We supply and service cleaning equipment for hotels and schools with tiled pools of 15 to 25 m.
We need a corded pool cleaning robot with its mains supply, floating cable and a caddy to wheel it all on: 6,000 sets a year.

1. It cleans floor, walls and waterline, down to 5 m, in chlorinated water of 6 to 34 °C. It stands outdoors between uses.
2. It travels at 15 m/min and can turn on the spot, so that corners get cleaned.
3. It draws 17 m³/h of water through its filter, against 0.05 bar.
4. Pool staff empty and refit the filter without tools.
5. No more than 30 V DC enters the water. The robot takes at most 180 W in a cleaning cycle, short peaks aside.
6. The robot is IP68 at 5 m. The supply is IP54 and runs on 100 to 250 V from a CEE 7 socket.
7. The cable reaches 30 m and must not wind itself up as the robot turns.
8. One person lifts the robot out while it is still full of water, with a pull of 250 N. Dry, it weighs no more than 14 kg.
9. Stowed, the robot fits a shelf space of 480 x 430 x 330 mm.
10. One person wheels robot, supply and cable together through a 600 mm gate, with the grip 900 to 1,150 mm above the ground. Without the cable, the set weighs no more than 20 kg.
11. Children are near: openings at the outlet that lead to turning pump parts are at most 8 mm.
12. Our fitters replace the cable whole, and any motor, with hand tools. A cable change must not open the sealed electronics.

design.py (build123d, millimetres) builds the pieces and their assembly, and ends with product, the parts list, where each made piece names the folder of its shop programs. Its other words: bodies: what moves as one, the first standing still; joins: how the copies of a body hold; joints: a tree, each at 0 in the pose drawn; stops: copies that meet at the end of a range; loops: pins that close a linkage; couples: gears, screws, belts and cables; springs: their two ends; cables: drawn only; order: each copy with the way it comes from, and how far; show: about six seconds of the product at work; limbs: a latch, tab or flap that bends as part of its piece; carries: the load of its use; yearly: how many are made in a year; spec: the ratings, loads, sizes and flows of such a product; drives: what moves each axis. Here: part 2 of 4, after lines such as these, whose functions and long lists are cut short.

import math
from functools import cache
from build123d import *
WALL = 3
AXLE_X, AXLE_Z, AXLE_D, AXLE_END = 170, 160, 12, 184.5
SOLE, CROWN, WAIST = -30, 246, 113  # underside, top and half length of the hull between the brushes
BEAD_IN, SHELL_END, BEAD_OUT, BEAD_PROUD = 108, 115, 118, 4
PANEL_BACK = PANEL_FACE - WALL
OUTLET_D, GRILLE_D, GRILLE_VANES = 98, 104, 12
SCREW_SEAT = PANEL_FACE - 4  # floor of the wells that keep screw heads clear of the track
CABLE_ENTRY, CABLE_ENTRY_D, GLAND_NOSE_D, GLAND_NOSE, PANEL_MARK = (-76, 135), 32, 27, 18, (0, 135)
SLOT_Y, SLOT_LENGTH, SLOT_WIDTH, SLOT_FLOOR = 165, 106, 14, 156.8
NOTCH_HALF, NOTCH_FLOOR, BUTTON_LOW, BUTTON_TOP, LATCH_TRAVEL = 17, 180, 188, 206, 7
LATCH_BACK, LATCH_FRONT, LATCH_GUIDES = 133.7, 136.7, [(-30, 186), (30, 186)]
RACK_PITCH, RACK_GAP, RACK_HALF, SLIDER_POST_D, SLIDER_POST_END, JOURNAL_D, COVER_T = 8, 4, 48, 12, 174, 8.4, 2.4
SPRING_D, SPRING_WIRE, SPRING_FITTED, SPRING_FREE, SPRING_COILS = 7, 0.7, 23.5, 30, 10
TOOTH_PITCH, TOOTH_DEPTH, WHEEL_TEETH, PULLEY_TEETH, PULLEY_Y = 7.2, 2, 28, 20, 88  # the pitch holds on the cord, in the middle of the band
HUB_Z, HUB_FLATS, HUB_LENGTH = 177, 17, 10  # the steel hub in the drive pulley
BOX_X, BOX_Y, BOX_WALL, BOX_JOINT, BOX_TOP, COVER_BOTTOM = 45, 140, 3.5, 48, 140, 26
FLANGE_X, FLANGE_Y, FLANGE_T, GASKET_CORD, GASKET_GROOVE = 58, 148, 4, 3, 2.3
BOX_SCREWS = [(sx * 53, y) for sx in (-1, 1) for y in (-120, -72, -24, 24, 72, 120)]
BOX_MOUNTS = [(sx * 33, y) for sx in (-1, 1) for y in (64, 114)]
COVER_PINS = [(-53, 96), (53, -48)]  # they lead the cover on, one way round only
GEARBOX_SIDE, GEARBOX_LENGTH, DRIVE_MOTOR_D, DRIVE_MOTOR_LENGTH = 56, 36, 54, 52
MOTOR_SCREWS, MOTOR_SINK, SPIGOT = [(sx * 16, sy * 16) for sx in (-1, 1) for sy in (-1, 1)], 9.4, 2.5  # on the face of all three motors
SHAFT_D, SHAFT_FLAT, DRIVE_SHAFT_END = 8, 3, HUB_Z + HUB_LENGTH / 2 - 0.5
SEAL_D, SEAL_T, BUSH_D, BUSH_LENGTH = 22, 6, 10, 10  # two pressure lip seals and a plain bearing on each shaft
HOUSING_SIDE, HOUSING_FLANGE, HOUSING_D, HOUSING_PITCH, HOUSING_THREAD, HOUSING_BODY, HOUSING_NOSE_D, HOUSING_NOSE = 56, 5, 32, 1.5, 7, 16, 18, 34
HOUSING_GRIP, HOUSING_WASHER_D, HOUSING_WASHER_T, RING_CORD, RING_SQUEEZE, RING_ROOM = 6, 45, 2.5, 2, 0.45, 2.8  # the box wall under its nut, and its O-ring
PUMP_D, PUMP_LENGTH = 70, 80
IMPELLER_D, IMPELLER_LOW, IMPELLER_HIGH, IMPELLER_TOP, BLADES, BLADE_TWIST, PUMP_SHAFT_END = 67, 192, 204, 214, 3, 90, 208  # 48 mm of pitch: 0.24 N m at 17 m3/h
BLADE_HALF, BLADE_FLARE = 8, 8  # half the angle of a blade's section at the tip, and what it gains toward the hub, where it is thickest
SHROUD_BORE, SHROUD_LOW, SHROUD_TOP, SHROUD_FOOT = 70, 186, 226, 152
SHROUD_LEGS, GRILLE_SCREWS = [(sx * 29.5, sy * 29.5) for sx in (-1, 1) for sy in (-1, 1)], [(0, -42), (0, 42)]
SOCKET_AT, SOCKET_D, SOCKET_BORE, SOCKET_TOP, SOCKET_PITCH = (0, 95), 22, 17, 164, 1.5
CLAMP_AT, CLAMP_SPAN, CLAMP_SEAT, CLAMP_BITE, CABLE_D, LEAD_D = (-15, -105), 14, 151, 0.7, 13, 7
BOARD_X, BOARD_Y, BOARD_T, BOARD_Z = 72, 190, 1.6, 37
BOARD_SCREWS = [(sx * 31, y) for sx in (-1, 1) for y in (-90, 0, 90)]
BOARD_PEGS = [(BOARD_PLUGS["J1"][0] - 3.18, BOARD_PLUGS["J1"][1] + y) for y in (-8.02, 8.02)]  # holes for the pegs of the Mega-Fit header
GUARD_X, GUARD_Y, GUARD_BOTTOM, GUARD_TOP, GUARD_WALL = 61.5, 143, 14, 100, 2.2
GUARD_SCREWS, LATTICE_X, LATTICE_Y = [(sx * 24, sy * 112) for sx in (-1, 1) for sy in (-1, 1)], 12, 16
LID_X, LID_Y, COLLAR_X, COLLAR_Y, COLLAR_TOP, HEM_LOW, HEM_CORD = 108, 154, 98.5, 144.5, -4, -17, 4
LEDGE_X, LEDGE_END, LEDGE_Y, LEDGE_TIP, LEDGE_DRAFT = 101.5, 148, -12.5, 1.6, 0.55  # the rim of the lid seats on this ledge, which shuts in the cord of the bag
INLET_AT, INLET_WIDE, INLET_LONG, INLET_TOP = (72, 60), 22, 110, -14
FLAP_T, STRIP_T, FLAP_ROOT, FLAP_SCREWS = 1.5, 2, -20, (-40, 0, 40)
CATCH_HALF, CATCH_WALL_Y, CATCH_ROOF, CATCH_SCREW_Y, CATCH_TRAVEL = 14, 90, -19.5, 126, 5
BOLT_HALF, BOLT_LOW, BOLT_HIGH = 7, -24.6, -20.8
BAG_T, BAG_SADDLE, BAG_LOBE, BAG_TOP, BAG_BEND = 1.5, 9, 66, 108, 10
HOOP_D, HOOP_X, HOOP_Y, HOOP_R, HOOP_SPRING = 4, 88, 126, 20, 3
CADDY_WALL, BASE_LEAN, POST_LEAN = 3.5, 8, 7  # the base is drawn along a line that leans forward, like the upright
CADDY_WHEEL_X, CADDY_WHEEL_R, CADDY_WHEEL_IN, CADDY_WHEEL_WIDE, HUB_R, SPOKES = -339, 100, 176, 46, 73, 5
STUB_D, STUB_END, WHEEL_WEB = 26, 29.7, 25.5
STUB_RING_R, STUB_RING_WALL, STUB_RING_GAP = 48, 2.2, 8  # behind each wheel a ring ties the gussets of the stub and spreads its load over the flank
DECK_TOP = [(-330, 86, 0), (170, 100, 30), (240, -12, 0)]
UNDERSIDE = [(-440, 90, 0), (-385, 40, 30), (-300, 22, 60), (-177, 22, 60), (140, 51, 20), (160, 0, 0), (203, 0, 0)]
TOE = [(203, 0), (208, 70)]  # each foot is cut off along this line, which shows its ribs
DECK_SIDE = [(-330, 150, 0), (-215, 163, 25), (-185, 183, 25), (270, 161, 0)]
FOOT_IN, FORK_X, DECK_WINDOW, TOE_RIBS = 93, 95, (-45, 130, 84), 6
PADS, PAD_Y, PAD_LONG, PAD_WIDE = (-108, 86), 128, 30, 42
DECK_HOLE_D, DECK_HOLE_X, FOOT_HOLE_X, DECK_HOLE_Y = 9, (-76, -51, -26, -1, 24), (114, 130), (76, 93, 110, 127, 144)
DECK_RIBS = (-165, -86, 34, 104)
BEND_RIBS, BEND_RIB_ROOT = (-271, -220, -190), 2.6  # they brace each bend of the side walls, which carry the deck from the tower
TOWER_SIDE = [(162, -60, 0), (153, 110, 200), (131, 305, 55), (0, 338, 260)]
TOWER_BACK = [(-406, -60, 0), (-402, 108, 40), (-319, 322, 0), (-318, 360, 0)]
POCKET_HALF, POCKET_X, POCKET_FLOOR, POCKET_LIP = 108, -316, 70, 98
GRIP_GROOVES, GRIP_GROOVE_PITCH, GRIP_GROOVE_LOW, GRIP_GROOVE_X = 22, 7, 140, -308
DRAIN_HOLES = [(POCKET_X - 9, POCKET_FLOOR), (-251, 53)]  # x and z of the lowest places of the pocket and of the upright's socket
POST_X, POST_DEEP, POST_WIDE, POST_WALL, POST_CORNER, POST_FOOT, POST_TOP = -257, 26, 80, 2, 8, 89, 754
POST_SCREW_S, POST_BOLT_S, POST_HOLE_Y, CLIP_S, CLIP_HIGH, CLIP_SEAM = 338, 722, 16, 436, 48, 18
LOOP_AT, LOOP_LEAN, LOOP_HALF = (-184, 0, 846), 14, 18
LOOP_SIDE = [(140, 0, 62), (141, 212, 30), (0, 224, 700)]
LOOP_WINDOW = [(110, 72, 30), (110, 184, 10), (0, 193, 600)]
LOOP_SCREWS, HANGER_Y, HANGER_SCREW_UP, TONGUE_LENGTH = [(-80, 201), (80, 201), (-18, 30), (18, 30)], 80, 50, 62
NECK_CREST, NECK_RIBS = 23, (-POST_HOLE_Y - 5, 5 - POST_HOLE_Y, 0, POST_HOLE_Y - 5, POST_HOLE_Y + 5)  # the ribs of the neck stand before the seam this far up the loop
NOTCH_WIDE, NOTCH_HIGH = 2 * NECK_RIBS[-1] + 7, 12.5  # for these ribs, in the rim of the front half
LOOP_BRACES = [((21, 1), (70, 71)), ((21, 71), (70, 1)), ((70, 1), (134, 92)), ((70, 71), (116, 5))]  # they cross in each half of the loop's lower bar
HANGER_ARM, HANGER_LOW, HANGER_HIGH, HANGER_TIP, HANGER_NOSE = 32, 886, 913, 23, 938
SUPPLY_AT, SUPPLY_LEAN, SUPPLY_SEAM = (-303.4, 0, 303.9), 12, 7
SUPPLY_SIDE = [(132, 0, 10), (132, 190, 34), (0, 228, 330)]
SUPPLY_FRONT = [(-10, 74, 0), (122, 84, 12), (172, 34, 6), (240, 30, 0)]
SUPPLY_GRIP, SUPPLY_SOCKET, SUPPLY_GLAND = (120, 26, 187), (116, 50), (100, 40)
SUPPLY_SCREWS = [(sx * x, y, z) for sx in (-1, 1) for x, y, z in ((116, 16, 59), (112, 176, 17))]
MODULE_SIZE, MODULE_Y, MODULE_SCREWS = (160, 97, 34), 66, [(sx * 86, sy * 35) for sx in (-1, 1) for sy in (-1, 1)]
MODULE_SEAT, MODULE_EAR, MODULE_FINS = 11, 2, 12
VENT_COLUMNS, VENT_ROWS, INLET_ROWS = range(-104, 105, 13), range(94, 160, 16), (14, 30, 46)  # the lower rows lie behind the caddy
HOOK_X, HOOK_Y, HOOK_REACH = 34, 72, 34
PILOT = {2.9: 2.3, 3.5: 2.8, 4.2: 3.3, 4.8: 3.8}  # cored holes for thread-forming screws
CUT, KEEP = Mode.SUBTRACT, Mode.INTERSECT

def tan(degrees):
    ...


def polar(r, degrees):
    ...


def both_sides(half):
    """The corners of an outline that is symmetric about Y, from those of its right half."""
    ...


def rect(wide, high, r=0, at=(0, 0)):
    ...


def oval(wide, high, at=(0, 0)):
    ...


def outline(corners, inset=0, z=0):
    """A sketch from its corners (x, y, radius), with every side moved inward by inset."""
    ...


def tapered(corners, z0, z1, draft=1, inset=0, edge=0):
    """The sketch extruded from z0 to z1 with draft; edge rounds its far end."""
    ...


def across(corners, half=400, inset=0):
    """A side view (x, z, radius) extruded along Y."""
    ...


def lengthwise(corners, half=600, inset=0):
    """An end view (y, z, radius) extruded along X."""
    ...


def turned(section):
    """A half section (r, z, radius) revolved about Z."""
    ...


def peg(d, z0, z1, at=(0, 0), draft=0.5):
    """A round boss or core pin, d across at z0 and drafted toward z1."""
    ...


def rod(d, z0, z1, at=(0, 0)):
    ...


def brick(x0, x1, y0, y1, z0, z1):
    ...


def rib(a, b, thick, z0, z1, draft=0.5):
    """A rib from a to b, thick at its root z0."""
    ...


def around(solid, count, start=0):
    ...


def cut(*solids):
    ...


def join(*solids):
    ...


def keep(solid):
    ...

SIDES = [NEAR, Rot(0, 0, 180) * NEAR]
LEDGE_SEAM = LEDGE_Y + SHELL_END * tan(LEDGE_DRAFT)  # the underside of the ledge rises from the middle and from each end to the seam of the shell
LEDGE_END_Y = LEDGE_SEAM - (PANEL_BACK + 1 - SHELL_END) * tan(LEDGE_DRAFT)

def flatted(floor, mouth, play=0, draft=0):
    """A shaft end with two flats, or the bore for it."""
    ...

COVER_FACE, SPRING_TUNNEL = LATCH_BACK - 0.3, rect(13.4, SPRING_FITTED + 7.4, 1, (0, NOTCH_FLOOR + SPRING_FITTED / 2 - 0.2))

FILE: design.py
def make_latch_cover():
    """It holds the latch on its posts and the spring in its place, and closes the rack from behind."""
    with BuildPart() as cover:
        join(tapered(both_sides([(RACK_HALF + 8, SLOT_Y - 10, 4), (RACK_HALF + 8, BUTTON_LOW, 6), (NOTCH_HALF + 14, BUTTON_TOP + 6, 4)]), COVER_FACE, COVER_FACE - COVER_T))
        join(tapered(SPRING_TUNNEL, COVER_FACE - 1, LATCH_BACK - 7.2, 1, -2.2))
        cut(tapered(SPRING_TUNNEL, COVER_FACE + 1, LATCH_BACK - 5), *[rod(3.7, COVER_FACE - 4, COVER_FACE, at) for at in LATCH_GUIDES])
    return cover.part


def make_spring():
    with BuildPart() as spring:
        with BuildSketch():
            Circle(SPRING_D / 2)
            Circle(SPRING_D / 2 - SPRING_WIRE, mode=CUT)
        extrude(amount=SPRING_FITTED)
    return spring.part


# ---------------------------------------------------------------- motor unit
BOX, FLANGE = rect(2 * BOX_X, 2 * BOX_Y, 9), rect(2 * FLANGE_X, 2 * FLANGE_Y, 14)
BOX_DRAFT = 0.6
BOX_END, BOX_ROOF = BOX_Y - BOX_WALL - 0.8, BOX_TOP - BOX_WALL  # the shaft housings bear here, at the ends on lands that stand square to the shafts
GEARBOX_FACE, PUMP_FACE = BOX_END - HOUSING_FLANGE, BOX_ROOF - HOUSING_FLANGE
HOUSING_SEATS = [*[side * Pos(0, PULLEY_Y, BOX_END) for side in SIDES], Pos(0, 0, BOX_ROOF)]  # near track, far track, pump
GASKET_INSET = -1.4
CLAMP_SCREWS = [(CLAMP_AT[0], CLAMP_AT[1] + s * CLAMP_SPAN) for s in (-1, 1)]


def box_form(inset):
    return tapered(BOX, BOX_JOINT - inset, BOX_TOP - inset, BOX_DRAFT, inset - inset * tan(BOX_DRAFT), 5 - inset)


def housing_bore():
    """The hole for a shaft housing, with the room for its O-ring under the washer."""
    hole, ring, floor = HOUSING_D / 2 + 0.15, HOUSING_D / 2 + RING_CORD - RING_SQUEEZE, HOUSING_GRIP - RING_ROOM
    return turned([(0, -1), (hole, -1), (hole + 0.04, floor), (ring, floor), (ring, HOUSING_GRIP - 0.5), (ring + 0.3, HOUSING_GRIP), (0, HOUSING_GRIP)])


def make_motor_box():
    """No screw passes its walls: each motor is screwed to its shaft housing in the dry room."""
    cradle = HOUSING_SIDE / 2 + 1.6
    with BuildPart() as box:
        join(box_form(0), tapered(FLANGE, BOX_JOINT, BOX_JOINT + FLANGE_T), tapered(BOX, BOX_JOINT, BOX_JOINT + FLANGE_T + 2, 2, -3.6))
        join(*[peg(7.8, BOX_JOINT + 1, BOX_JOINT + 13, at) for at in BOX_SCREWS])
        join(*[seat * peg(HOUSING_WASHER_D + 0.6, 2, HOUSING_GRIP, draft=2) for seat in HOUSING_SEATS], *[side * peg(8.8, BOX_END + 2, SCREW_SEAT - 2.5, at) for side in SIDES for at in BOX_MOUNTS])
        join(*[peg(9, BOX_ROOF + 1, SHROUD_FOOT, at) for at in SHROUD_LEGS], *[peg(8, BOX_ROOF + 1, CLAMP_SEAT, at) for at in CLAMP_SCREWS])
        join(rib(*CLAMP_SCREWS, 2.6, BOX_ROOF + 1, CLAMP_SEAT - CABLE_D / 2 + CLAMP_BITE))
        cut(box_form(BOX_WALL), tapered(BOX, BOX_JOINT - 1, BOX_JOINT + GASKET_GROOVE, 1, GASKET_INSET - 2).cut(tapered(BOX, BOX_JOINT - 2, BOX_JOINT + 4, -1, GASKET_INSET + 2)))
        cut(*[peg(PILOT[3.5] + 0.1, BOX_JOINT - 1, BOX_JOINT + 11, at) for at in BOX_SCREWS], *[peg(4.6, BOX_JOINT - 1, BOX_JOINT + 2.8, at, 2) for at in COVER_PINS])
        cut(*[peg(PILOT[4.2], SHROUD_FOOT + 1, BOX_TOP - 1, at) for at in SHROUD_LEGS], *[peg(PILOT[3.5], CLAMP_SEAT + 1, BOX_TOP - 1, at) for at in CLAMP_SCREWS])
        cut(peg(16.3, BOX_TOP + 1, BOX_ROOF - 1, SOCKET_AT), *[seat * housing_bore() for seat in HOUSING_SEATS])
        for s, side in zip((-1, 1), SIDES):  # ribs beside the square flanges of the housings take the torque of the motors
            join(*[side * brick(x - 1, x + 1, PULLEY_Y - HOUSING_SIDE / 2 + 3, PULLEY_Y + HOUSING_SIDE / 2 + 8, BOX_END, BOX_END + 2) for x in (-24.5, -18.5, 18.5, 24.5)])
            join(*[rib((x, s * (BOX_END - 11)), (x, s * (BOX_END + 2.5)), 3.2, BOX_ROOF + 0.5, PULLEY_Y - 22) for x in (-cradle, cradle)], rib((-18, s * cradle), (18, s * cradle), 2.6, BOX_ROOF + 0.5, PUMP_FACE + 0.5, 1))
            cut(*[side * peg(PILOT[4.2], SCREW_SEAT, BOX_Y - 0.8, at) for at in BOX_MOUNTS])
    return box.part


def housing_flange(stock=0):
    return [tapered(rect(HOUSING_SIDE, HOUSING_SIDE, 10), -HOUSING_FLANGE / 2, z, 3, 0, stock) for z in (stock, -HOUSING_FLANGE - stock)]


def make_shaft_housing():
    """Its bore, made in one chucking, takes the spigot of the motor, both seals and the plain bearing, which lies within the track's width. It leads the motor's heat to the water."""
    r, nose, seat = HOUSING_D / 2, HOUSING_NOSE_D / 2, 2 * SEAL_T
    with BuildPart() as housing:
        join(*housing_flange())
        revolve(Plane.XZ * outline([(0, 0), (r, 0), (r, HOUSING_BODY - 1.2), (r - 1.2, HOUSING_BODY), (nose, HOUSING_BODY, 2), (nose, HOUSING_NOSE - 1), (nose - 1, HOUSING_NOSE), (0, HOUSING_NOSE)]))
        cut(turned([(0, -HOUSING_FLANGE), (SEAL_D / 2 + 0.4, -HOUSING_FLANGE), (SEAL_D / 2, 1 - HOUSING_FLANGE), (SEAL_D / 2, seat), (BUSH_D / 2, seat), (BUSH_D / 2, HOUSING_NOSE - 0.5), (BUSH_D / 2 + 0.5, HOUSING_NOSE), (0, HOUSING_NOSE)]))
        cut(*[Pos(*at) * turned([(0, -HOUSING_FLANGE), (2.25, -HOUSING_FLANGE), (2.25, 2.25 - MOTOR_SINK / 2), (MOTOR_SINK / 2, 0), (0, 0)]) for at in MOTOR_SCREWS])
    return housing.part


def make_shaft_bush():
    seat = BUSH_D / 2 + 0.04  # it comes oversize for an H7 bore
    with BuildPart() as bush:
        revolve(Plane.XZ * outline([(SHAFT_D / 2 + 0.03, 1 - BUSH_LENGTH), (seat, 1 - BUSH_LENGTH), (seat, 0), (7.5, 0), (7.5, 1), (SHAFT_D / 2 + 0.03, 1)]))
    return bush.part


def make_housing_ring():
    with BuildPart() as ring:
        Torus((HOUSING_D + RING_CORD) / 2, RING_CORD / 2)
    return ring.part


def make_box_cover():
    floor = COVER_BOTTOM + BOX_WALL
    with BuildPart() as cover:
        join(tapered(FLANGE, BOX_JOINT, BOX_JOINT - FLANGE_T), tapered(BOX, BOX_JOINT, COVER_BOTTOM, 2, 0, 5))
        cut(tapered(BOX, BOX_JOINT + 1, floor, 2, BOX_WALL, 1.5))
        join(*[rib((-BOX_X + 2.5, y), (BOX_X - 2.5, y), 2.2, floor - 1, floor + 3.5) for y in range(-120, 121, 48)], rib((0, 3 - BOX_Y), (0, BOX_Y - 3), 2.2, floor - 1, floor + 3.4))
        join(*[peg(4, BOX_JOINT, BOX_JOINT + 2.5, at, 8) for at in COVER_PINS])
        join(*[peg(6.6, floor - 1, BOARD_Z, at) for at in BOARD_SCREWS], *[peg(8, COVER_BOTTOM + 1, GUARD_BOTTOM + GUARD_WALL, at) for at in GUARD_SCREWS])
        cut(*[rod(3.9, BOX_JOINT - 6, BOX_JOINT + 1, at) for at in BOX_SCREWS], *[peg(PILOT[2.9], BOARD_Z + 1, floor - 1.2, at) for at in BOARD_SCREWS])
        cut(*[peg(PILOT[3.5], GUARD_BOTTOM, COVER_BOTTOM + 1.2, at) for at in GUARD_SCREWS])
    return cover.part


def make_box_gasket():
    path = outline(BOX, GASKET_INSET, BOX_JOINT + GASKET_GROOVE / 2).outer_wire()
    with BuildPart() as gasket:
        sweep(Face(Wire.make_circle(GASKET_CORD / 2, Plane(path @ 0, z_dir=path % 0))), path)
    return gasket.part


def make_drive_gearmotor():
    face, back = GEARBOX_FACE, GEARBOX_FACE - GEARBOX_LENGTH
    with BuildPart() as motor:
        join(tapered(rect(GEARBOX_SIDE, GEARBOX_SIDE, 7), face - 7, face, 0), rod(GEARBOX_SIDE - 1, back, face - 7), rod(DRIVE_MOTOR_D, back - DRIVE_MOTOR_LENGTH + 6, back))
        join(rod(DRIVE_MOTOR_D - 4, back - DRIVE_MOTOR_LENGTH, back - DRIVE_MOTOR_LENGTH + 6), rod(SEAL_D - 0.03, face, face + SPIGOT))
        cut(rod(SHAFT_D + 0.06, face - 24, face + SPIGOT), *[rod(4, face - 10, face, at) for at in MOTOR_SCREWS])
    return motor.part


def shaft(start, flat, end):
    """A motor's shaft with two flats and a tapped end. Its tip is tapered, and it passes the seals from their backs, on the bench."""
    with BuildPart() as part:
        join(rod(SHAFT_D, start, flat), flatted(end, flat))
        keep(turned([(0, start), (SHAFT_D, start), (SHAFT_D, end - 14), (SHAFT_D / 2 - 0.6, end), (0, end)]))
        cut(rod(4, end - 12, end))
    return part.part


def make_drive_shaft():
    return shaft(GEARBOX_FACE - 24, HUB_Z - HUB_LENGTH / 2, DRIVE_SHAFT_END)


def make_pump_motor():
    face, spigot = PUMP_FACE, (SEAL_D - 0.03) / 2
    with BuildPart() as motor:
        revolve(Plane.XZ * outline([(SHAFT_D / 2 + 0.03, face + SPIGOT), (spigot, face + SPIGOT), (spigot, face), (PUMP_D / 2, face, 1), (PUMP_D / 2, face - PUMP_LENGTH + 8, 2), (14, face - PUMP_LENGTH + 8), (14, face - PUMP_LENGTH + 3, 1), (0, face - PUMP_LENGTH + 3), (0, face - 66), (SHAFT_D / 2 + 0.03, face - 66)]))
        join(*around(brick(13, PUMP_D / 2 - 1, -6, 6, face - PUMP_LENGTH, face - PUMP_LENGTH + 9), 2))  # brush holders
        cut(*[rod(4, face - 10, face, at) for at in MOTOR_SCREWS])
    return motor.part


def make_pump_shaft():
    return shaft(PUMP_FACE - 66, IMPELLER_LOW - 1, PUMP_SHAFT_END)


def make_lip_seal():
    d, thick = SEAL_D, SEAL_T
    with BuildPart() as seal:
        revolve(Plane.XZ * outline([(d / 2, 0), (d / 2, thick), (d / 2 - 1.4, thick), (d / 2 - 1.4, 1.4), (6, 1.4), (6, thick - 1), (4.6, thick - 1), (SHAFT_D / 2, thick - 2), (SHAFT_D / 2, thick - 3), (4.8, 0)]))
    return seal.part


def screw_sector(first, last, r, low=IMPELLER_LOW, high=IMPELLER_HIGH, inner=6, flare=0):
    """A sector between two angles, wider by flare on each side at its inner end, wound up along the helix of the impeller's blades."""
    twist = BLADE_TWIST / (IMPELLER_HIGH - IMPELLER_LOW)
    at = lambda radius, angle: (*polar(radius, angle + twist * (low - IMPELLER_LOW)), low)
    middle = (first + last) / 2
    sector = Face(Wire([Edge.make_line(at(inner, first - flare), at(r, first)), Edge.make_three_point_arc(at(r, first), at(r, middle), at(r, last)),
                        Edge.make_line(at(r, last), at(inner, last + flare)), Edge.make_three_point_arc(at(inner, last + flare), at(inner, middle), at(inner, first - flare))]))
    return Solid.extrude_linear_with_rotation(sector, (0, 0, low), (0, 0, high - low), twist * (high - low))


def blade_quarter():
    """The quarter turn that one blade covers; it ends the blade in blunt edges."""
    return brick(0, IMPELLER_D, 0, IMPELLER_D, IMPELLER_LOW, IMPELLER_HIGH)


def under_blades(r):
    return around(screw_sector(0, BLADE_TWIST + 10, r, inner=5.5) & blade_quarter(), BLADES)


def make_impeller():
    with BuildPart() as impeller:
        revolve(Plane.XZ * outline([(0, IMPELLER_LOW), (7.4, IMPELLER_LOW), (7, IMPELLER_TOP), (4.9, IMPELLER_TOP), (4.8, PUMP_SHAFT_END + 2.5), (2.2, PUMP_SHAFT_END + 2.5), (2.2, PUMP_SHAFT_END), (0, PUMP_SHAFT_END)]))
        join(*[room & peg(15, IMPELLER_LOW - 1, IMPELLER_HIGH + 1, draft=-1) for room in under_blades(9)])  # under a blade the hub is drafted the other way
        join(*around(screw_sector(-BLADE_HALF, BLADE_HALF, IMPELLER_D / 2, flare=BLADE_FLARE) & blade_quarter(), BLADES))
        cut(flatted(PUMP_SHAFT_END, IMPELLER_LOW - 1, 0.01, 0.65))
    return impeller.part


def make_impeller_shroud():
    """It lifts out through the outlet, and the impeller after it."""
    bore = SHROUD_BORE / 2
    with BuildPart() as shroud:
        revolve(Plane.XZ * outline([(bore, SHROUD_TOP), (bore + 0.4, SHROUD_LOW), (bore + 2.7, SHROUD_LOW), (bore + 3.1, SHROUD_TOP - 2.5), (OUTLET_D / 2 - 0.45, SHROUD_TOP - 2.5), (OUTLET_D / 2 - 0.4, SHROUD_TOP)]))
        join(*[peg(13.5, SHROUD_TOP - 1, SHROUD_FOOT, at) for at in SHROUD_LEGS], *[peg(6.8, SHROUD_TOP - 1, SHROUD_TOP - 13, at) for at in GRILLE_SCREWS])
        join(*[rib((0, math.copysign(bore + 1.5, y)), (0, y), 4.4, SHROUD_TOP - 1, SHROUD_TOP - 12.5) for _, y in GRILLE_SCREWS])
        cut(*[peg(9.6, SHROUD_TOP + 1, SHROUD_FOOT + 2.5, at) for at in SHROUD_LEGS], *[rod(4.6, SHROUD_FOOT - 1, SHROUD_FOOT + 3, at) for at in SHROUD_LEGS])
        cut(*[peg(PILOT[2.9], SHROUD_TOP + 1, SHROUD_TOP - 11, at) for at in GRILLE_SCREWS])
    return shroud.part


NUT_SKIRT, NUT_SEAT = 12, 4  # below and above the mouth of the socket


def moulded_cable_nut(spare=0.25):
    """The nut with spare left in its bore for the drill. It passes the hole of the split gland."""
    bore, hole = (SOCKET_D - SOCKET_PITCH) / 2 - spare, LEAD_D / 2 + 1.5
    cone = NUT_SEAT + (bore - hole) * tan(31)
    with BuildPart() as nut:
        revolve(Plane.XZ * outline([(bore + 0.7 * spare, -NUT_SKIRT), (13.7, -NUT_SKIRT), (13.4, NUT_SEAT + 0.8, 2), (hole + 1.4, cone + 2.4), (hole, cone + 2.4), (hole, cone), (bore, NUT_SEAT)]))
        join(*around(tapered(rect(3, 2.4, 1, (SOCKET_D / 2 + 2.2, 0)), -NUT_SKIRT, NUT_SEAT - 1), 6))
    return nut.part


def make_cable_nut():
    with BuildPart() as nut:
        add(moulded_cable_nut(0))
        cut(rod(SOCKET_D, -NUT_SKIRT, 0.5))
    return nut.part


GROMMET_TOP = NUT_SEAT + 3.8


def make_cable_grommet():
    with BuildPart() as grommet:
        revolve(Plane.XZ * outline([(LEAD_D / 2 - 0.3, -8), (SOCKET_BORE / 2 + 0.6, -8), (SOCKET_BORE / 2 + 0.4, GROMMET_TOP - 3.9 * tan(31)), (5, GROMMET_TOP), (LEAD_D / 2 - 0.3, GROMMET_TOP)]))
    return grommet.part


def make_box_receptacle():
    mouth = SOCKET_TOP - BOX_TOP
    with BuildPart() as receptacle:
        revolve(Plane.XZ * outline([(0, -BOX_WALL - 6), (8, -BOX_WALL - 6), (8, 0), (15, 0), (15, 3, 1), (SOCKET_D / 2, 3), (SOCKET_D / 2, mouth), (SOCKET_BORE / 2, mouth), (SOCKET_BORE / 2, 2), (0, 2)]))
        cut(*around(rod(2.4, -6, 2, (3.2, 0)), 3))
    return receptacle.part


def make_box_plug():
    with BuildPart() as plug:
        join(rod(15, 2, SOCKET_TOP - BOX_TOP - 8), *around(rod(2.4, -5, 2, (3.2, 0)), 3))
    return plug.part


def make_cable_clamp():
    r = CABLE_D / 2 - CLAMP_BITE
    with BuildPart() as clamp:
        join(tapered(oval(11, 2 * CLAMP_SPAN + 11), 0, 2.5), Rot(0, 90, 0) * rod(2 * r + 5, -6, 6) & brick(-9, 9, -20, 20, 0, 20))
        cut(Rot(0, 90, 0) * rod(2 * r, -9, 9), *[rod(3.9, -1, 4, (0, y)) for y in (-CLAMP_SPAN, CLAMP_SPAN)])
    return clamp.part


def make_control_board():
    with BuildPart() as board:
        with BuildSketch():
            Rectangle(BOARD_X, BOARD_Y)
            with Locations(*BOARD_SCREWS):
                Circle(1.6, mode=CUT)
            with Locations(*BOARD_PEGS):
                Circle(1.5, mode=CUT)
        extrude(amount=BOARD_T)
    return board.part


def make_drying_sachet():
    with BuildPart() as sachet:
        join(tapered(rect(30, 22, 3), 0, 9, 0, 0, 2.5))
    return sachet.part


GUARD = both_sides([(GUARD_X - 0.6, GUARD_BOTTOM, 8), (GUARD_X + 1, GUARD_TOP + 20, 0)])


def guard_form(inset):
    return across(GUARD, inset=inset) & tapered(rect(300, 2 * GUARD_Y), GUARD_TOP, GUARD_BOTTOM - 1, 3)


def make_motor_guard():
    """A lattice trough that keeps the bag off the motor box."""
    rows = [LATTICE_Y * (k - 8) for k in range(17)]
    holes = [(LATTICE_X * k, y) for k in range(-4, 5) for y in rows if (LATTICE_X * k, y) not in GUARD_SCREWS]
    with BuildPart() as guard:
        join(guard_form(0))
        cut(across(GUARD, inset=GUARD_WALL))
        cut(*[tapered(rect(LATTICE_X - 3.5, LATTICE_Y - 4, 0, at), GUARD_BOTTOM - 1, GUARD_BOTTOM + 4, 0) for at in holes])
        cut(*[brick(s * (GUARD_X - 6), s * (GUARD_X + 4), y - LATTICE_Y / 2 + 2, y + LATTICE_Y / 2 - 2, z, z + 13) for s in (-1, 1) for y in rows for z in range(GUARD_BOTTOM + 14, GUARD_TOP - 15, 17)])
        cut(*[rod(3.9, GUARD_BOTTOM - 1, GUARD_BOTTOM + 4, at) for at in GUARD_SCREWS])
    return guard.part


# ---------------------------------------------------------------- filter
COLLAR = rect(2 * COLLAR_X, 2 * COLLAR_Y, 2)
INLETS = [Rot(0, 0, a) * Pos(*INLET_AT) for a in (0, 180)]
ENDS = [Rot(0, 0, a) for a in (0, 180)]
CATCH_SEAT = CATCH_ROOF - 2.7
THUMB_RECESS = rect(2 * CATCH_HALF - 4.6, LID_Y - CATCH_WALL_Y - SPRING_FITTED - 4.6, 0, (0, (LID_Y + CATCH_WALL_Y + SPRING_FITTED) / 2))
HOOP_FEET = [(sx * HOOP_X, sy * HOOP_Y) for sx in (-1, 1) for sy in (-1, 1)]


def catch_pocket(inset):
    return tapered(rect(2 * CATCH_HALF + 1, 100, 0, (0, CATCH_WALL_Y + 50)), SOLE - 1 - inset, CATCH_ROOF - inset, 1, inset)


def make_bottom_lid():
    top, mouth = SOLE + WALL, rect(INLET_WIDE, INLET_LONG, 3)
    with BuildPart() as lid:
        join(tapered(rect(2 * LID_X, 2 * LID_Y, 5), SOLE, LEDGE_SEAM + 1))
        cut(tapered(rect(2 * LID_X, 2 * LID_Y, 5), LEDGE_SEAM + 2, top, 1, 2.5))
        cut(lengthwise(both_sides([(0, LEDGE_Y, 0), (SHELL_END, LEDGE_SEAM, 0), (PANEL_BACK + 1, LEDGE_END_Y, 0), (PANEL_BACK + 1, 0, 0)])))  # the rim follows the draft of the ledge, and suction draws it tight
        join(tapered(COLLAR, top - 1, COLLAR_TOP, 0.5, -0.16).cut(tapered(COLLAR, COLLAR_TOP + 1, top - 2, 0.5, 2)))
        join(*[rib((x, 1 - COLLAR_Y), (x, COLLAR_Y - 1), 1.8, top - 1, top + 8) for x in (-36, 36)], *[rib((-36, y), (36, y), 1.8, top - 1, top + 7.5) for y in (-60, 0, 60)])
        for place in INLETS:
            join(place * tapered(mouth, top - 1, INLET_TOP, 1, -2.6))
            for y in FLAP_SCREWS:
                join(place * rib((FLAP_ROOT - 3, y), (-INLET_WIDE / 2 - 1, y), 1.8, top - 1, INLET_TOP), place * peg(6.6, top - 1, INLET_TOP, (FLAP_ROOT, y)))
                cut(place * peg(PILOT[2.9], INLET_TOP + 1, top + 2, (FLAP_ROOT, y)))
            cut(place * tapered(mouth, SOLE - 1, INLET_TOP + 1))
        for place in ENDS:
            join(place * (catch_pocket(-2.5) & tapered(rect(99, 2 * LID_Y), SOLE, 0)))
            cut(place * catch_pocket(0))
            join(place * peg(7, CATCH_ROOF + 1, CATCH_SEAT, (0, CATCH_SCREW_Y)), place * peg(7, CATCH_ROOF + 1, CATCH_SEAT + 12, (0, CATCH_SCREW_Y)))
            cut(place * peg(PILOT[3.5], CATCH_SEAT - 1, CATCH_SEAT + 10, (0, CATCH_SCREW_Y)))
        join(*[peg(HOOP_D + 5.4, top - 1, COLLAR_TOP - 2, at) for at in HOOP_FEET])
        cut(*[rod(HOOP_D - 0.06, top, COLLAR_TOP, at) for at in HOOP_FEET], *[peg(HOOP_D + 1, COLLAR_TOP - 2, COLLAR_TOP - 3.5, at, 25) for at in HOOP_FEET])
    return lid.part


def make_lid_catch():
    low, high, tail, seat = SOLE + 1.2, CATCH_ROOF - 0.3, CATCH_WALL_Y + CATCH_TRAVEL + 0.5, CATCH_WALL_Y + SPRING_FITTED
    with BuildPart() as catch:
        join(tapered(rect(2 * CATCH_HALF, LID_Y - tail, 1, (0, (LID_Y + tail) / 2)), low, high), *[tapered(rect(2 * CATCH_HALF - 4, 2, 0, (0, y)), low + 0.5, low - 0.9, 10) for y in range(98, 115, 4)])
        cut(tapered(rect(SPRING_D + 0.6, 60, 0, (0, seat - 30)), high + 1, low + 1.6), tapered(THUMB_RECESS, low - 1, CATCH_SEAT + 0.3))
        cut(*[tapered(rect(5.4, seat - tail - 2.3, 0, (x, (seat + tail + 2.3) / 2)), high + 1, low + 1.8) for x in (-9, 9)])
        cut(tapered(oval(7.3, 7.1 + CATCH_TRAVEL, (0, CATCH_SCREW_Y + CATCH_TRAVEL / 2)), CATCH_SEAT, high + 1, 0))
        join(lengthwise([(LID_Y - 1, BOLT_LOW), (LID_Y + 4, BOLT_LOW), (LID_Y + 4, BOLT_LOW + 0.8), (LID_Y + 0.2, BOLT_HIGH), (LID_Y - 1, BOLT_HIGH)], BOLT_HALF))
    return catch.part


FLAP = rect(INLET_WIDE / 2 + 3 - FLAP_ROOT + 5, INLET_LONG + 6, 3, ((INLET_WIDE / 2 + 3 + FLAP_ROOT - 5) / 2, 0))


def make_valve_flap():
    with BuildPart() as flap:
        extrude(outline(FLAP), FLAP_T)
        cut(*[rod(3, 0, FLAP_T, (FLAP_ROOT, y)) for y in FLAP_SCREWS])
    return flap.part


def make_flap_strip():
    with BuildPart() as strip:
        join(tapered(rect(8, INLET_LONG, 0, (FLAP_ROOT, 0)), 0, STRIP_T))
        cut(*[rod(3.2, 0, STRIP_T, (FLAP_ROOT, y)) for y in FLAP_SCREWS])
    return strip.part


BAG_SIDE = [(COLLAR_X + BAG_T, BAG_TOP, BAG_BEND + BAG_T), (BAG_LOBE, BAG_TOP, BAG_BEND + BAG_T), (BAG_LOBE, BAG_SADDLE, BAG_BEND)]  # a lobe on each side of the motor guard
BAG_END = both_sides([(COLLAR_X, HEM_LOW, 0), (COLLAR_X, BAG_TOP - BAG_T, BAG_BEND), (BAG_LOBE + BAG_T, BAG_TOP - BAG_T, BAG_BEND), (BAG_LOBE + BAG_T, BAG_SADDLE - BAG_T, BAG_BEND + BAG_T)])


def make_filter_bag():  # one strip of felt, sewn to two end panels; seam allowances and the fold of the hem are left out
    with BuildPart() as bag:
        join(across(both_sides([(COLLAR_X + BAG_T, HEM_LOW, 0), *BAG_SIDE]), COLLAR_Y + BAG_T))
        cut(across(BAG_END))
    return bag.part


def make_bag_end():
    with BuildPart() as end:
        extrude(outline(BAG_END), BAG_T, (0, 0, 1))
    return end.part


def make_hem_cord():
    """It draws the hem of the bag onto the collar of the lid."""
    path = outline(rect(2 * COLLAR_X, 2 * COLLAR_Y), 0.2 - BAG_T - HEM_CORD / 2, HEM_LOW + HEM_CORD / 2)
    path = path.fillet_2d(3, path.vertices()).outer_wire()
    with BuildPart() as cord:
        sweep(Face(Wire.make_circle(HEM_CORD / 2, Plane(path @ 0, z_dir=path % 0))), path)
    return cord.part


HOOP_TOP = BAG_TOP - BAG_T - HOOP_D / 2 - 0.3


def make_bag_hoop():
    with BuildPart() as hoop:
        with BuildLine(Plane.YZ):
            FilletPolyline((-HOOP_Y, SOLE + WALL), (-HOOP_Y, HOOP_TOP), (HOOP_Y, HOOP_TOP), (HOOP_Y, SOLE + WALL), radius=HOOP_R)
        with BuildSketch(Plane((0, -HOOP_Y, SOLE + WALL))):
            Circle(HOOP_D / 2)
        sweep()
    return hoop.part


# ---------------------------------------------------------------- caddy
BASE = Rot(0, BASE_LEAN, 0)
FLOOR = BASE.inverse()  # the floor's axes as the base sees them
POST = Pos(POST_X, 0, 0) * Rot(0, POST_LEAN, 0)
LOOP = Pos(*LOOP_AT) * Rot(0, -LOOP_LEAN, 0) * Plane.YZ.location
HANGER = Pos(*LOOP_AT) * Rot(0, -LOOP_LEAN, 0)
SUPPLY = Pos(*SUPPLY_AT) * Rot(0, SUPPLY_LEAN, 0) * Rot(0, 0, 180) * Plane.YZ.location
CADDY_SIDES = [Pos(CADDY_WHEEL_X, 0, CADDY_WHEEL_R) * side * Pos(0, 0, CADDY_WHEEL_IN) for side in SIDES]
POST_HOLES = [Pos(0, y, 0) * Rot(0, -90, 0) for y in (-POST_HOLE_Y, POST_HOLE_Y)]  # their Z points backward
POST_HEEL = (FLOOR * POST * Pos(-POST_DEEP / 2, 0, 0)).position
TOWER_FRONT = POST_HEEL.X + POST_HEEL.Z * tan(BASE_LEAN - POST_LEAN)  # the upright lies against it
UPRIGHT_SCREW_SEAT = 52.2  # from the middle of the upright to the back wall of the pocket
HOOK_SLOT_X = POCKET_X + 11  # just inside the back wall of the pocket


def flanks(half):
    """The corners of a plan that is symmetric about X, from those on its +Y side."""
    return [*half, *[(x, -y, r) for x, y, r in reversed(half) if y]]


def underside():
    return FLOOR * across([(-600, UNDERSIDE[0][1], 0), *UNDERSIDE, (400, 28, 0), (400, -200, 0), (-600, -200, 0)])


def beyond_toes():
    return FLOOR * across([*TOE, (400, TOE[1][1]), (400, 27)])


@cache
def deck_form(inset):
    plan = flanks([*DECK_SIDE, (270, FOOT_IN, 0), (FORK_X + 30, FOOT_IN - 4, 50), (FORK_X, 45, 50)])
    side = FLOOR * across([*DECK_TOP, (-330, -80, 0)], inset=inset)
    deck = side & tapered(plan, -40, 160, 1.5, inset - 2.5)
    top = [face for face in deck.faces() if face.normal_at().Z > 0.3]
    rim = [e for face in top for e in face.edges() if sum(e in other.edges() for other in top) == 1 and e.center().X > -315 and e.center().Z > -20 and not (e.center().X > 210 and e.bounding_box().size.Y > 30)]
    deck = deck.fillet(13 - inset, rim)
    pads = [FLOOR * tapered(rect(PAD_LONG + 21, PAD_WIDE + 21, 18, (x, y)), 70, AXLE_Z + SOLE - inset, 10, inset, 4.5 - inset) for x in PADS for y in (-PAD_Y, PAD_Y)]
    window = tapered(rect(*DECK_WINDOW[1:], 14, (DECK_WINDOW[0], 0)), 120, -60, 2, -inset)
    return deck.fuse(*pads).cut(window)

@cache
def tower_form(inset):
    side = across([*TOWER_BACK, (TOWER_FRONT - 360 * tan(1), 360, 0), (TOWER_FRONT + 60 * tan(1), -60, 0)], inset=inset)
    tower = side & lengthwise(both_sides(TOWER_SIDE), inset=inset)
    front = max(tower.faces(), key=lambda face: face.center().X)
    tower = tower.fillet(12 - inset, [e for e in front.edges() if e.center().Z > -50])
    bay = tapered(rect(200, 2 * POCKET_HALF, 8, (POCKET_X - 100, 0)), POCKET_LIP - inset, 400, -1, -inset)
    well = tapered(rect(80, 2 * POCKET_HALF - 14, 8, (POCKET_X - 42, 0)), POCKET_LIP + 9, POCKET_FLOOR - inset, 2, -inset)
    return tower.cut(bay, well)


@cache
def base_form(inset):
    return deck_form(inset).fuse(tower_form(inset))


def drain_holes():
    """They empty the pocket and the socket of the upright."""
    return [peg(DECK_HOLE_D, z - 8, z + 1, (x, 0), 4) for x, z in DRAIN_HOLES]


def moulded_base():
    socket = rect(POST_DEEP + 1.4, POST_WIDE + 0.6, POST_CORNER, (TOWER_FRONT - 40 * tan(1) + POST_DEEP / 2 + 0.1, 0))
    stub = turned([(0, -26), (STUB_D / 2 + 0.4, -26), (STUB_D / 2 - 0.15, STUB_END), (3.8, STUB_END), (3.8, STUB_END + 3.6), (0, STUB_END + 3.6)])
    gusset = across([(10, -26), (STUB_RING_R - 1, -26), (STUB_RING_R - 1, -STUB_RING_GAP - 1), (17, -0.5), (10, -0.5)]) & tapered(rect(2 * STUB_RING_R, 3.2), -26, 0, 0.6)
    ring = peg(2 * STUB_RING_R, -STUB_RING_GAP, -26, draft=-1).cut(peg(2 * (STUB_RING_R - STUB_RING_WALL), -STUB_RING_GAP, -26, draft=1))
    webs = [tapered(rect(*size), -21, STUB_END + 2, 0.5) for size in ((60, 2.4), (2.4, 60))]
    deck_top = lambda x: 97 + 0.169 * x
    with BuildPart() as base:
        join(base_form(0), tapered(socket, 40, 125, 0.6, -4.6))
        for side in CADDY_SIDES:
            join(FLOOR * side * stub, FLOOR * side * ring, *[FLOOR * side * web for web in around(gusset, 6)])
        cut(base_form(CADDY_WALL))
        cut(tapered(socket, 40, 126, -0.6) & FLOOR * POST * brick(-POST_DEEP / 2, 40, -60, 60, POST_FOOT, 300))
        for side in CADDY_SIDES:  # the stubs are cored from their ends
            cut(FLOOR * side * peg(PILOT[3.5] + 0.1, STUB_END + 4, 6), *[FLOOR * side * core for core in peg(STUB_D - 5.6, STUB_END + 1, -20).cut(peg(8.6, -21, STUB_END + 2), *webs).solids()])
        ribs = [tapered(rect(root, 400, 0, (x, 0)), deck_top(x), deck_top(x) - 75, 0.55) for row, root in ((BEND_RIBS, BEND_RIB_ROOT), (DECK_RIBS, 2.4)) for x in row]
        ribs += [FLOOR * tapered(rect(410, 2.6, 0, (-78, s * 60)), 100, 15, 0.55) & brick(BEND_RIBS[0], 200, -99, 99, -60, 160) for s in (-1, 1)]
        ribs += [tapered(rect(80, 3.4, 0, (195, s * (FOOT_IN + 9 + 9.8 * k))), 130, 20, 0.55) for k in range(TOE_RIBS) for s in (-1, 1)]
        ribs += [tapered(rect(60, 2.6, 0, (TOWER_FRONT - 28, y + s * 5.5)), 335, 275, 0.55) for y in (-POST_HOLE_Y, POST_HOLE_Y) for s in (-1, 1)]
        join(*(base_form(CADDY_WALL / 2) & Compound(ribs[0].fuse(*ribs[1:]).solids())).solids())
        cut(underside(), beyond_toes())
        cut(*[rod(DECK_HOLE_D, 60, 120, (x, s * y)) for x in DECK_HOLE_X for y in DECK_HOLE_Y for s in (-1, 1)], *[rod(DECK_HOLE_D, 90, 135, (x, s * y)) for x in FOOT_HOLE_X for y in DECK_HOLE_Y[2:] for s in (-1, 1)])
        cut(*drain_holes())
        flank = lambda z: (outline(both_sides(TOWER_SIDE)) & Edge.make_line((0, z + 1.6), (200, z + 1.6))).bounding_box().max.X
        levels = [GRIP_GROOVE_LOW + k * GRIP_GROOVE_PITCH for k in range(GRIP_GROOVES)]
        cut(*[brick(GRIP_GROOVE_X - 20, GRIP_GROOVE_X + 20, s * (flank(z) - 1.3), s * (flank(z) + 3), z, z + 3.2) for z in levels for s in (-1, 1)])
        cut(*[brick(HOOK_SLOT_X - 3.2, HOOK_SLOT_X + 3.2, y - 7.5, y + 7.5, 312, 345) for y in (-HOOK_X, HOOK_X)])  # the supply hangs in these
    return base.part


def post_screw_holes():
    return [FLOOR * POST * Pos(0, 0, POST_SCREW_S) * hole for hole in POST_HOLES]


def make_caddy_base():
    with BuildPart() as base:
        add(moulded_base())
        cut(*[place * rod(5.2, POST_DEEP / 2 - 1, 70) for place in post_screw_holes()])
    return base.part


def make_caddy_wheel():
    r, face, bore = CADDY_WHEEL_R, CADDY_WHEEL_WIDE, STUB_D / 2 + 0.35
    with BuildPart() as wheel:
        revolve(Plane.XZ * outline([(r, 0, 0), (r - 0.5, face, 6), (HUB_R + 1, face, 1.5), (HUB_R + 0.5, WHEEL_WEB), (bore + 3.2, WHEEL_WEB), (bore + 3.2, STUB_END), (bore - 0.2, STUB_END), (bore + 0.1, 0), (bore + 3, 0),
                                    (bore + 3.3, WHEEL_WEB - 3), (HUB_R + 3.5, WHEEL_WEB - 3), (HUB_R + 4, face - 3.2), (r - 3.7, face - 3.2, 3), (r - 3.2, 0)]))
        join(*around(rib((bore + 2, 0), (HUB_R + 3, 0), 2, WHEEL_WEB - 2, 8), 10), *around(rib((HUB_R + 2.5, 0), (r - 2, 0), 2.1, face - 2.6, 8).cut(rod(2 * HUB_R + 4, WHEEL_WEB - 1, face)), 10))
    return wheel.part


def hub_pockets(inset):
    """The five pockets between the spokes."""
    half = 180 / SPOKES
    corners = [(*polar(35, 14 - half), 4), (*polar(67, 7 - half), 5), (75, 0, 48), (*polar(67, half - 7), 5), (*polar(35, half - 14), 4)]
    return around(tapered(corners, CADDY_WHEEL_WIDE - 0.5 - inset, WHEEL_WEB + 2.2 - inset, 9, -inset), SPOKES, 90)


def make_wheel_hub():
    face, seat, boss = CADDY_WHEEL_WIDE - 1, STUB_END + 3.3, STUB_D / 2 + 3.37
    with BuildPart() as hub:
        revolve(Plane.XZ * outline([(0, face - 2.6), (HUB_R, face - 2.6), (HUB_R, face, 1.8), (0, face)]))
        join(*hub_pockets(2.2))
        cut(*hub_pockets(0))
        join(peg(17.6, face - 1, STUB_END + 0.3), *around(rib((boss, 0), (boss + 9, 0), 2, face - 1, WHEEL_WEB), 2 * SPOKES))  # the ribs grip the wheel's boss
        cut(peg(13, face + 1, seat), rod(8.2, STUB_END, face), turned([(21.4, face + 0.1), (21.8, face - 0.8), (23.2, face - 0.8), (23.6, face + 0.1)]))
    return hub.part


BACK_HOLES = [*[Pos(0, 0, POST_SCREW_S) * hole for hole in POST_HOLES], Pos(0, 0, CLIP_S) * Rot(0, -90, 0)]  # for the screws of the base and the pip of the clip


def make_upright():
    with BuildPart() as upright:
        with BuildSketch(Plane.XY.offset(POST_FOOT)):
            RectangleRounded(POST_DEEP, POST_WIDE, POST_CORNER)
            RectangleRounded(POST_DEEP - 2 * POST_WALL, POST_WIDE - 2 * POST_WALL, POST_CORNER - POST_WALL, mode=CUT)
        extrude(amount=POST_TOP - POST_FOOT)
        cut(*[Pos(0, 0, POST_BOLT_S) * hole * rod(5.5, -20, 20) for hole in POST_HOLES], *[place * rod(PILOT[4.8], 0, 20) for place in BACK_HOLES])
    return upright.part


@cache
def loop_form(inset, side):
    """One half of the loop handle, from its seam toward the front (1) or the back (-1)."""
    start, end = -side * inset, side * (LOOP_HALF - inset)
    form = tapered(both_sides(LOOP_SIDE), start, end, 3, inset).cut(tapered(both_sides(LOOP_WINDOW), start - side, end + side, -3, -inset))
    return form.fillet(9.5 - inset, [e for e in form.edges() if abs(e.position_at(0.5).Z - end) < 1e-4])


NECK_INSIDE, NECK_FOOT, NECK_TOP = POST_DEEP / 2 - POST_WALL - 0.1, POST_TOP - TONGUE_LENGTH, (POST.inverse() * LOOP).position.Z
NECK_HEAD = [(POST.inverse() * LOOP * Pos(0, y, z)).position for y, z in ((NECK_CREST, -0.2), (44, -0.2), (44, 1 - LOOP_HALF), (8, 1 - LOOP_HALF))]
NECK_SIDE = [(NECK_INSIDE, NECK_FOOT, 0), (NECK_INSIDE, NECK_TOP - 22, 0), *[(p.X, p.Z, 0) for p in NECK_HEAD], (-POST_DEEP / 2, NECK_TOP - 14, 60), (-POST_DEEP / 2, POST_TOP, 0), (-NECK_INSIDE, POST_TOP, 0), (-NECK_INSIDE, NECK_FOOT + 10, 0)]


def neck_side(inset=0, front=0):
    """The neck runs up into the back of the loop, and down into the upright as a tongue; front opens it toward the hanger."""
    side = [(x + front * (k < 4), z - front * tan(24) * (k == 0), r) for k, (x, z, r) in enumerate(NECK_SIDE)]
    return LOOP.inverse() * POST * across(side, inset=inset)


@cache
def neck_form(inset):
    stem = LOOP.inverse() * POST * brick(-60, 60, -60, 60, POST_TOP + inset, 999)
    flanks_of = lambda wide: tapered(rect(wide, 500), 60, -30, 0.5, inset - 0.2)
    side = neck_side(inset, 4 * inset)
    return (side & flanks_of(POST_WIDE) & stem).fuse(side & flanks_of(POST_WIDE - 2 * POST_CORNER))


def handle_wells(inset):
    return [peg(10 + 2 * inset, 1.25 * inset - WALL, -LOOP_HALF - 1, at, -1) for at in LOOP_SCREWS + [(x, HANGER_SCREW_UP) for x in (-HANGER_Y, HANGER_Y)]]


def before_seam():
    """The room of the loop's front half; the cheeks of the neck end under it."""
    return lengthwise([(0, 0), (400, 0), (400, 40), (-40 * tan(4), 40)])


def rib_notch():
    """The ribs of the neck pass the rim of the front half here."""
    return tapered(rect(NOTCH_WIDE, 60, 0, (0, -24)), -1, NOTCH_HIGH, 5)


def moulded_handle_back():
    bar = loop_form(1.3, -1) & brick(-200, 200, 0, 300, -LOOP_HALF, -0.3)
    with BuildPart() as back:
        join(loop_form(0, -1), neck_form(0).cut(before_seam()))
        cut(loop_form(2.6, -1), neck_form(2.6))
        join(*[rib((x, -200), (x, LOOP_WINDOW[0][1]), 2.8, -40, 40) & form for x in NECK_RIBS for form in (neck_side(0.1), bar)])  # they run from the tongue up to the window
        join(*[rib((s * a[0], a[1]), (s * b[0], b[1]), 2, -LOOP_HALF, 0) & bar for a, b in LOOP_BRACES for s in (-1, 1)])  # they keep the bar from twisting
        join(*[well & brick(-200, 200, 0, 300, 1 - LOOP_HALF, 0) for well in handle_wells(2.4)])
        cut(*handle_wells(0), *[rod(5.2, -5, 1, at) for at in LOOP_SCREWS + [(x, HANGER_SCREW_UP) for x in (-HANGER_Y, HANGER_Y)]])
    return back.part


def bolt_holes():
    return [LOOP.inverse() * POST * Pos(0, 0, POST_BOLT_S) * hole for hole in POST_HOLES]


def make_handle_back():
    with BuildPart() as back:
        add(moulded_handle_back())
        cut(*[place * rod(5.5, -20, 20) for place in bolt_holes()])
    return back.part


def hanger_socket(x, inset):
    return tapered(rect(HANGER_ARM + 0.8, 27.2, 1, (x, HANGER_SCREW_UP - 6)), WALL - 1.25 * inset, LOOP_HALF + 1, -1, -inset)


def make_handle_front():
    with BuildPart() as front:
        join(loop_form(0, 1))
        cut(loop_form(2.6, 1), rib_notch())
        join(*[hanger_socket(x, 2.4) & brick(-200, 200, 0, 300, 0, LOOP_HALF - 1) for x in (-HANGER_Y, HANGER_Y)], *[peg(9.6, LOOP_HALF - 1.5, 0, at) for at in LOOP_SCREWS])
        cut(*[hanger_socket(x, 0) for x in (-HANGER_Y, HANGER_Y)], *[rod(5.2, -1, 5, (x, HANGER_SCREW_UP)) for x in (-HANGER_Y, HANGER_Y)], *[peg(PILOT[4.8], -1, LOOP_HALF - 2.6, at) for at in LOOP_SCREWS])
    return front.part


def hanger_side(inset=0, low=0):
    def spot(x, z, r=0):
        corner = (HANGER.inverse() * Pos(x, 0, z)).position
        return corner.X, corner.Z, r

    top, bottom = HANGER_SCREW_UP + 7, HANGER_SCREW_UP - 19
    return [(WALL, bottom - low, 0), (22, bottom - low, 0), spot(-140, HANGER_LOW - low), spot(HANGER_TIP + 4 + low / 4, HANGER_LOW + 3 - low), spot(HANGER_TIP - 1, HANGER_LOW + 20, 20), spot(HANGER_TIP - 15, HANGER_NOSE, 4), spot(-6, HANGER_NOSE, 4),
            spot(-17, HANGER_HIGH, 6), spot(-150, HANGER_HIGH), (22, top, 0), (WALL + 0.4 + low * tan(0.6), top, 0)]


@cache
def hanger_form(inset):
    half = HANGER_Y + HANGER_ARM / 2
    arms = tapered(rect(300, 2 * half, 0, (120, 0)), -40, 90, 1, inset - 1.2).cut(tapered(rect(400, 2 * (half - HANGER_ARM), 10, (-23, 0)), -41, 91, -1, 1.2 - inset))
    form = across(hanger_side(low=4 * inset), inset=inset) & arms
    sides = [face for face in form.faces() if abs(face.center().Y) > half - 4 and abs(face.normal_at().Y) > 0.9]
    underneath = [e for face in form.faces() if face.normal_at().Z < -0.8 or face.center().X < WALL + 4 for e in face.edges()]
    return form.fillet(3.6 - inset, [e for face in sides for e in face.edges() if e not in underneath])


def make_cable_hanger():
    with BuildPart() as hanger:
        join(hanger_form(0))
        cut(hanger_form(2.6))
        join(*[tapered(rect(18, 9, 0, (WALL + 10, y)), HANGER_SCREW_UP + 5.5, HANGER_SCREW_UP - 4.5) for y in (-HANGER_Y, HANGER_Y)])
        cut(*[Plane.YZ.location * peg(PILOT[4.8], WALL - 1, WALL + 16.5, (y, HANGER_SCREW_UP)) for y in (-HANGER_Y, HANGER_Y)])
        ridge = [(-2.4, -0.5), (2.4, -0.5), (0.8, 1.2), (-0.8, 1.2)]
        join(*[HANGER.inverse() * Pos(x, y, HANGER_HIGH) * across(ridge, HANGER_ARM / 2 - 3) for x in range(-105, -25, 7) for y in (-HANGER_Y, HANGER_Y)])
    return hanger.part


def make_cord_clip():
    """It snaps round the upright; the mains lead is wound on its two horns."""
    x, body = POST_DEEP / 2, rect(POST_DEEP, POST_WIDE, POST_CORNER)
    horns = flanks([(-x - 1, 7, 0), (-x - 15, 7, 3), (-x - 15, 44, 9), (-x - 25, 60, 1), (-x - 27.6, 58.4, 1), (-x - 18, 43, 6)])
    with BuildPart() as clip:
        for end in (CLIP_HIGH - CLIP_SEAM, -CLIP_SEAM):
            join(tapered(body, 0, end, 0.6, -3.2).cut(tapered(body, 0, end, -0.6, 0.04), tapered(rect(30, 120, 0, (x - POST_CORNER + 18.4, 0)), 0, end, -0.6)))
        join(tapered(horns, 0, 24, 0.6))
        cut(tapered(rect(11.5, 8.6, 1, (-x - 9.2, 0)), 25, -1))
        join(Plane.YZ.location * rod(3.6, -x - 1, POST_WALL - x))  # a pip that sits in a hole of the upright
    return clip.part


# ---------------------------------------------------------------- supply
@cache
def supply_form(inset):
    side = lengthwise([(-10, SUPPLY_SEAM - 3 * inset - 20, 0), *SUPPLY_FRONT, (240, SUPPLY_SEAM - 3 * inset - 20, 0)], inset=inset)
    form = side & tapered(both_sides(SUPPLY_SIDE), SUPPLY_SEAM - inset, 120, 1, inset)
    rim = [e for e in form.edges() if e.bounding_box().min.Z > 20 and (e.bounding_box().size.X <= 100 or e.center().Y < 20 or e.center().Y >= 180 and e.bounding_box().size.X < 250)]
    form = form.fillet(5.5 - inset, rim)
    notches = [tapered(rect(11, 14, 1, (x, SUPPLY_FRONT[2][0] - 8)), SUPPLY_FRONT[2][1] + 2 - inset, 99, -2, -inset) for x in (-90, 90)]
    return form.cut(tapered(rect(*SUPPLY_GRIP[:2], 9, (0, SUPPLY_GRIP[2])), SUPPLY_SEAM - 9, 99, -1.5, -inset), *notches)


KEY_PANEL = Pos(0, (SUPPLY_FRONT[1][0] + SUPPLY_FRONT[2][0]) / 2, (SUPPLY_FRONT[1][1] + SUPPLY_FRONT[2][1]) / 2) * Rot(-45, 0, 0)
SUPPLY_PORTS = [Pos(s * (SUPPLY_SIDE[0][0] - (z - SUPPLY_SEAM) * tan(1)), y, z) * Rot(0, s * 89, 0) for s, (y, z) in ((1, SUPPLY_SOCKET), (-1, SUPPLY_GLAND))]


def moulded_supply_front():
    with BuildPart() as front:
        join(supply_form(0))
        cut(supply_form(2.8))
        join(*[peg(7.4, z + 17, z, (x, y)) & supply_form(1.4) for x, y, z in SUPPLY_SCREWS])
        cut(*[peg(PILOT[3.5], z - 1, z + 13, (x, y)) for x, y, z in SUPPLY_SCREWS])
        cut(KEY_PANEL * tapered(rect(151, 45, 9), 0.1, -0.8, 50), rod(8, 40, 80, (50, KEY_PANEL.position.Y)))
    return front.part


def make_supply_front():
    with BuildPart() as front:
        add(moulded_supply_front())
        cut(SUPPLY_PORTS[0] * rod(22, -4, 1), SUPPLY_PORTS[1] * rod(16, -4, 1))
    return front.part


def make_supply_back():
    edge, grip = both_sides(SUPPLY_SIDE), rect(*SUPPLY_GRIP[:2], 9, (0, SUPPLY_GRIP[2]))
    hook = [(HOOK_Y + 4.4, 1, 0), (HOOK_Y + 3.4, -HOOK_REACH, 3), (HOOK_Y - 18, 0.4 - HOOK_REACH, 0), (HOOK_Y - 18, 3.6 - HOOK_REACH, 0), (HOOK_Y, 4 - HOOK_REACH, 0), (HOOK_Y, -0.9, 0), (4, 0, 0), (4, 1, 0)]
    with BuildPart() as back:
        join(tapered(edge, SUPPLY_SEAM, 0, 1, 0, 3))
        cut(tapered(edge, SUPPLY_SEAM + 1, 2.8, 1, 2.8, 0.5))
        join(tapered(grip, 1, SUPPLY_SEAM, 1, -3.2), *[peg(12.4, 1, z, (x, y)) for x, y, z in SUPPLY_SCREWS], *[peg(7.4, 1, MODULE_SEAT, (x, MODULE_Y + y)) for x, y in MODULE_SCREWS])
        cut(tapered(grip, SUPPLY_SEAM + 1, -1, -1.5, -0.2), *[peg(PILOT[3.5], MODULE_SEAT + 1, 2.4, (x, MODULE_Y + y)) for x, y in MODULE_SCREWS])
        cut(*[well for x, y, z in SUPPLY_SCREWS for well in (peg(8.2, -1, z - 2.5, (x, y)), rod(3.9, z - 3, z, (x, y)))])
        posts = [(x, MODULE_Y + y) for x, y in MODULE_SCREWS] + [(x, y) for x, y, _ in SUPPLY_SCREWS] + [(x, y) for x in (-HOOK_X, HOOK_X) for y in INLET_ROWS]
        vents = [(x, y) for x in VENT_COLUMNS for y in (*INLET_ROWS, *VENT_ROWS) if all(abs(x - a) > 10 or abs(y - b) > 10 for a, b in posts)]
        cut(*[tapered(rect(4, 11, 0, at), -0.1, 3, 5) for at in vents])  # air rises through the case and over the fins of the module, which is potted
        join(*[lengthwise(hook) & tapered(rect(14, 300, 0, (x, 0)), 2, -HOOK_REACH - 1, 0.6) for x in (-HOOK_X, HOOK_X)])
    return back.part


def make_power_module():
    with BuildPart() as module:
        Box(*MODULE_SIZE, align=(Align.CENTER, Align.CENTER, Align.MIN))
        Box(MODULE_SIZE[0] + 24, MODULE_SIZE[1] - 12, MODULE_EAR, align=(Align.CENTER, Align.CENTER, Align.MIN))
        join(*[brick(x - 1, x + 1, -MODULE_SIZE[1] / 2, MODULE_SIZE[1] / 2, MODULE_SIZE[2], MODULE_SIZE[2] + MODULE_FINS) for x in range(-75, 76, 10)])
        cut(*[rod(4, 0, MODULE_EAR, at) for at in MODULE_SCREWS])
    return module.part


def make_key_panel():
    with BuildPart() as panel:
        join(tapered(rect(148, 42, 7.5), -0.8, -0.4, 0), tapered(rect(38, 42, 7.5, (-55, 0)), -0.4, 0.2, 0), tapered(rect(107, 42, 7.5, (20.5, 0)), -0.4, 0.2, 0))
        join(tapered(rect(22, 26, 3, (-55, 0)), 0, 1, 0), tapered(rect(92, 16, 2, (18, 7)), 0, 0.6, 0), *[rod(9, 0, 0.9, (x, -11)) for x in (22, 54)])
    return panel.part


def make_supply_socket():
    with BuildPart() as socket:
        revolve(Plane.XZ * outline([(0, -14), (11, -14), (11, 0), (18, 0), (18, 4), (15.5, 5), (14.5, 22, 1), (10.5, 22), (10.5, 32), (7, 32), (7, 14), (0, 14)]))
        join(tapered(rect(40, 40, 8), 0, 2.5, 0), *around(brick(14, 16.2, -1, 1, 5, 19), 12))
        cut(brick(6, 12, -2, 2, 23, 33))
    return socket.part


def lock_nut(d, flats):
    with BuildPart() as nut:
        with BuildSketch():
            RegularPolygon(flats / 2, 6, major_radius=False)
            Circle(d / 2, mode=CUT)
        extrude(amount=5)
    return nut.part


def gland(d, thread, flange, dome, high, cable, crown=6):
    with BuildPart() as part:
        revolve(Plane.XZ * outline([(cable / 2, -thread), (d / 2, -thread), (d / 2, 0), (flange / 2, 0), (flange / 2, 4, 1.5), (dome / 2, 4), (dome / 2, high, crown), (cable / 2, high)]))
    return part.part


def make_cable_gland():
    return gland(CABLE_ENTRY_D, 9, 38, GLAND_NOSE_D, GLAND_NOSE, CABLE_D, 2)
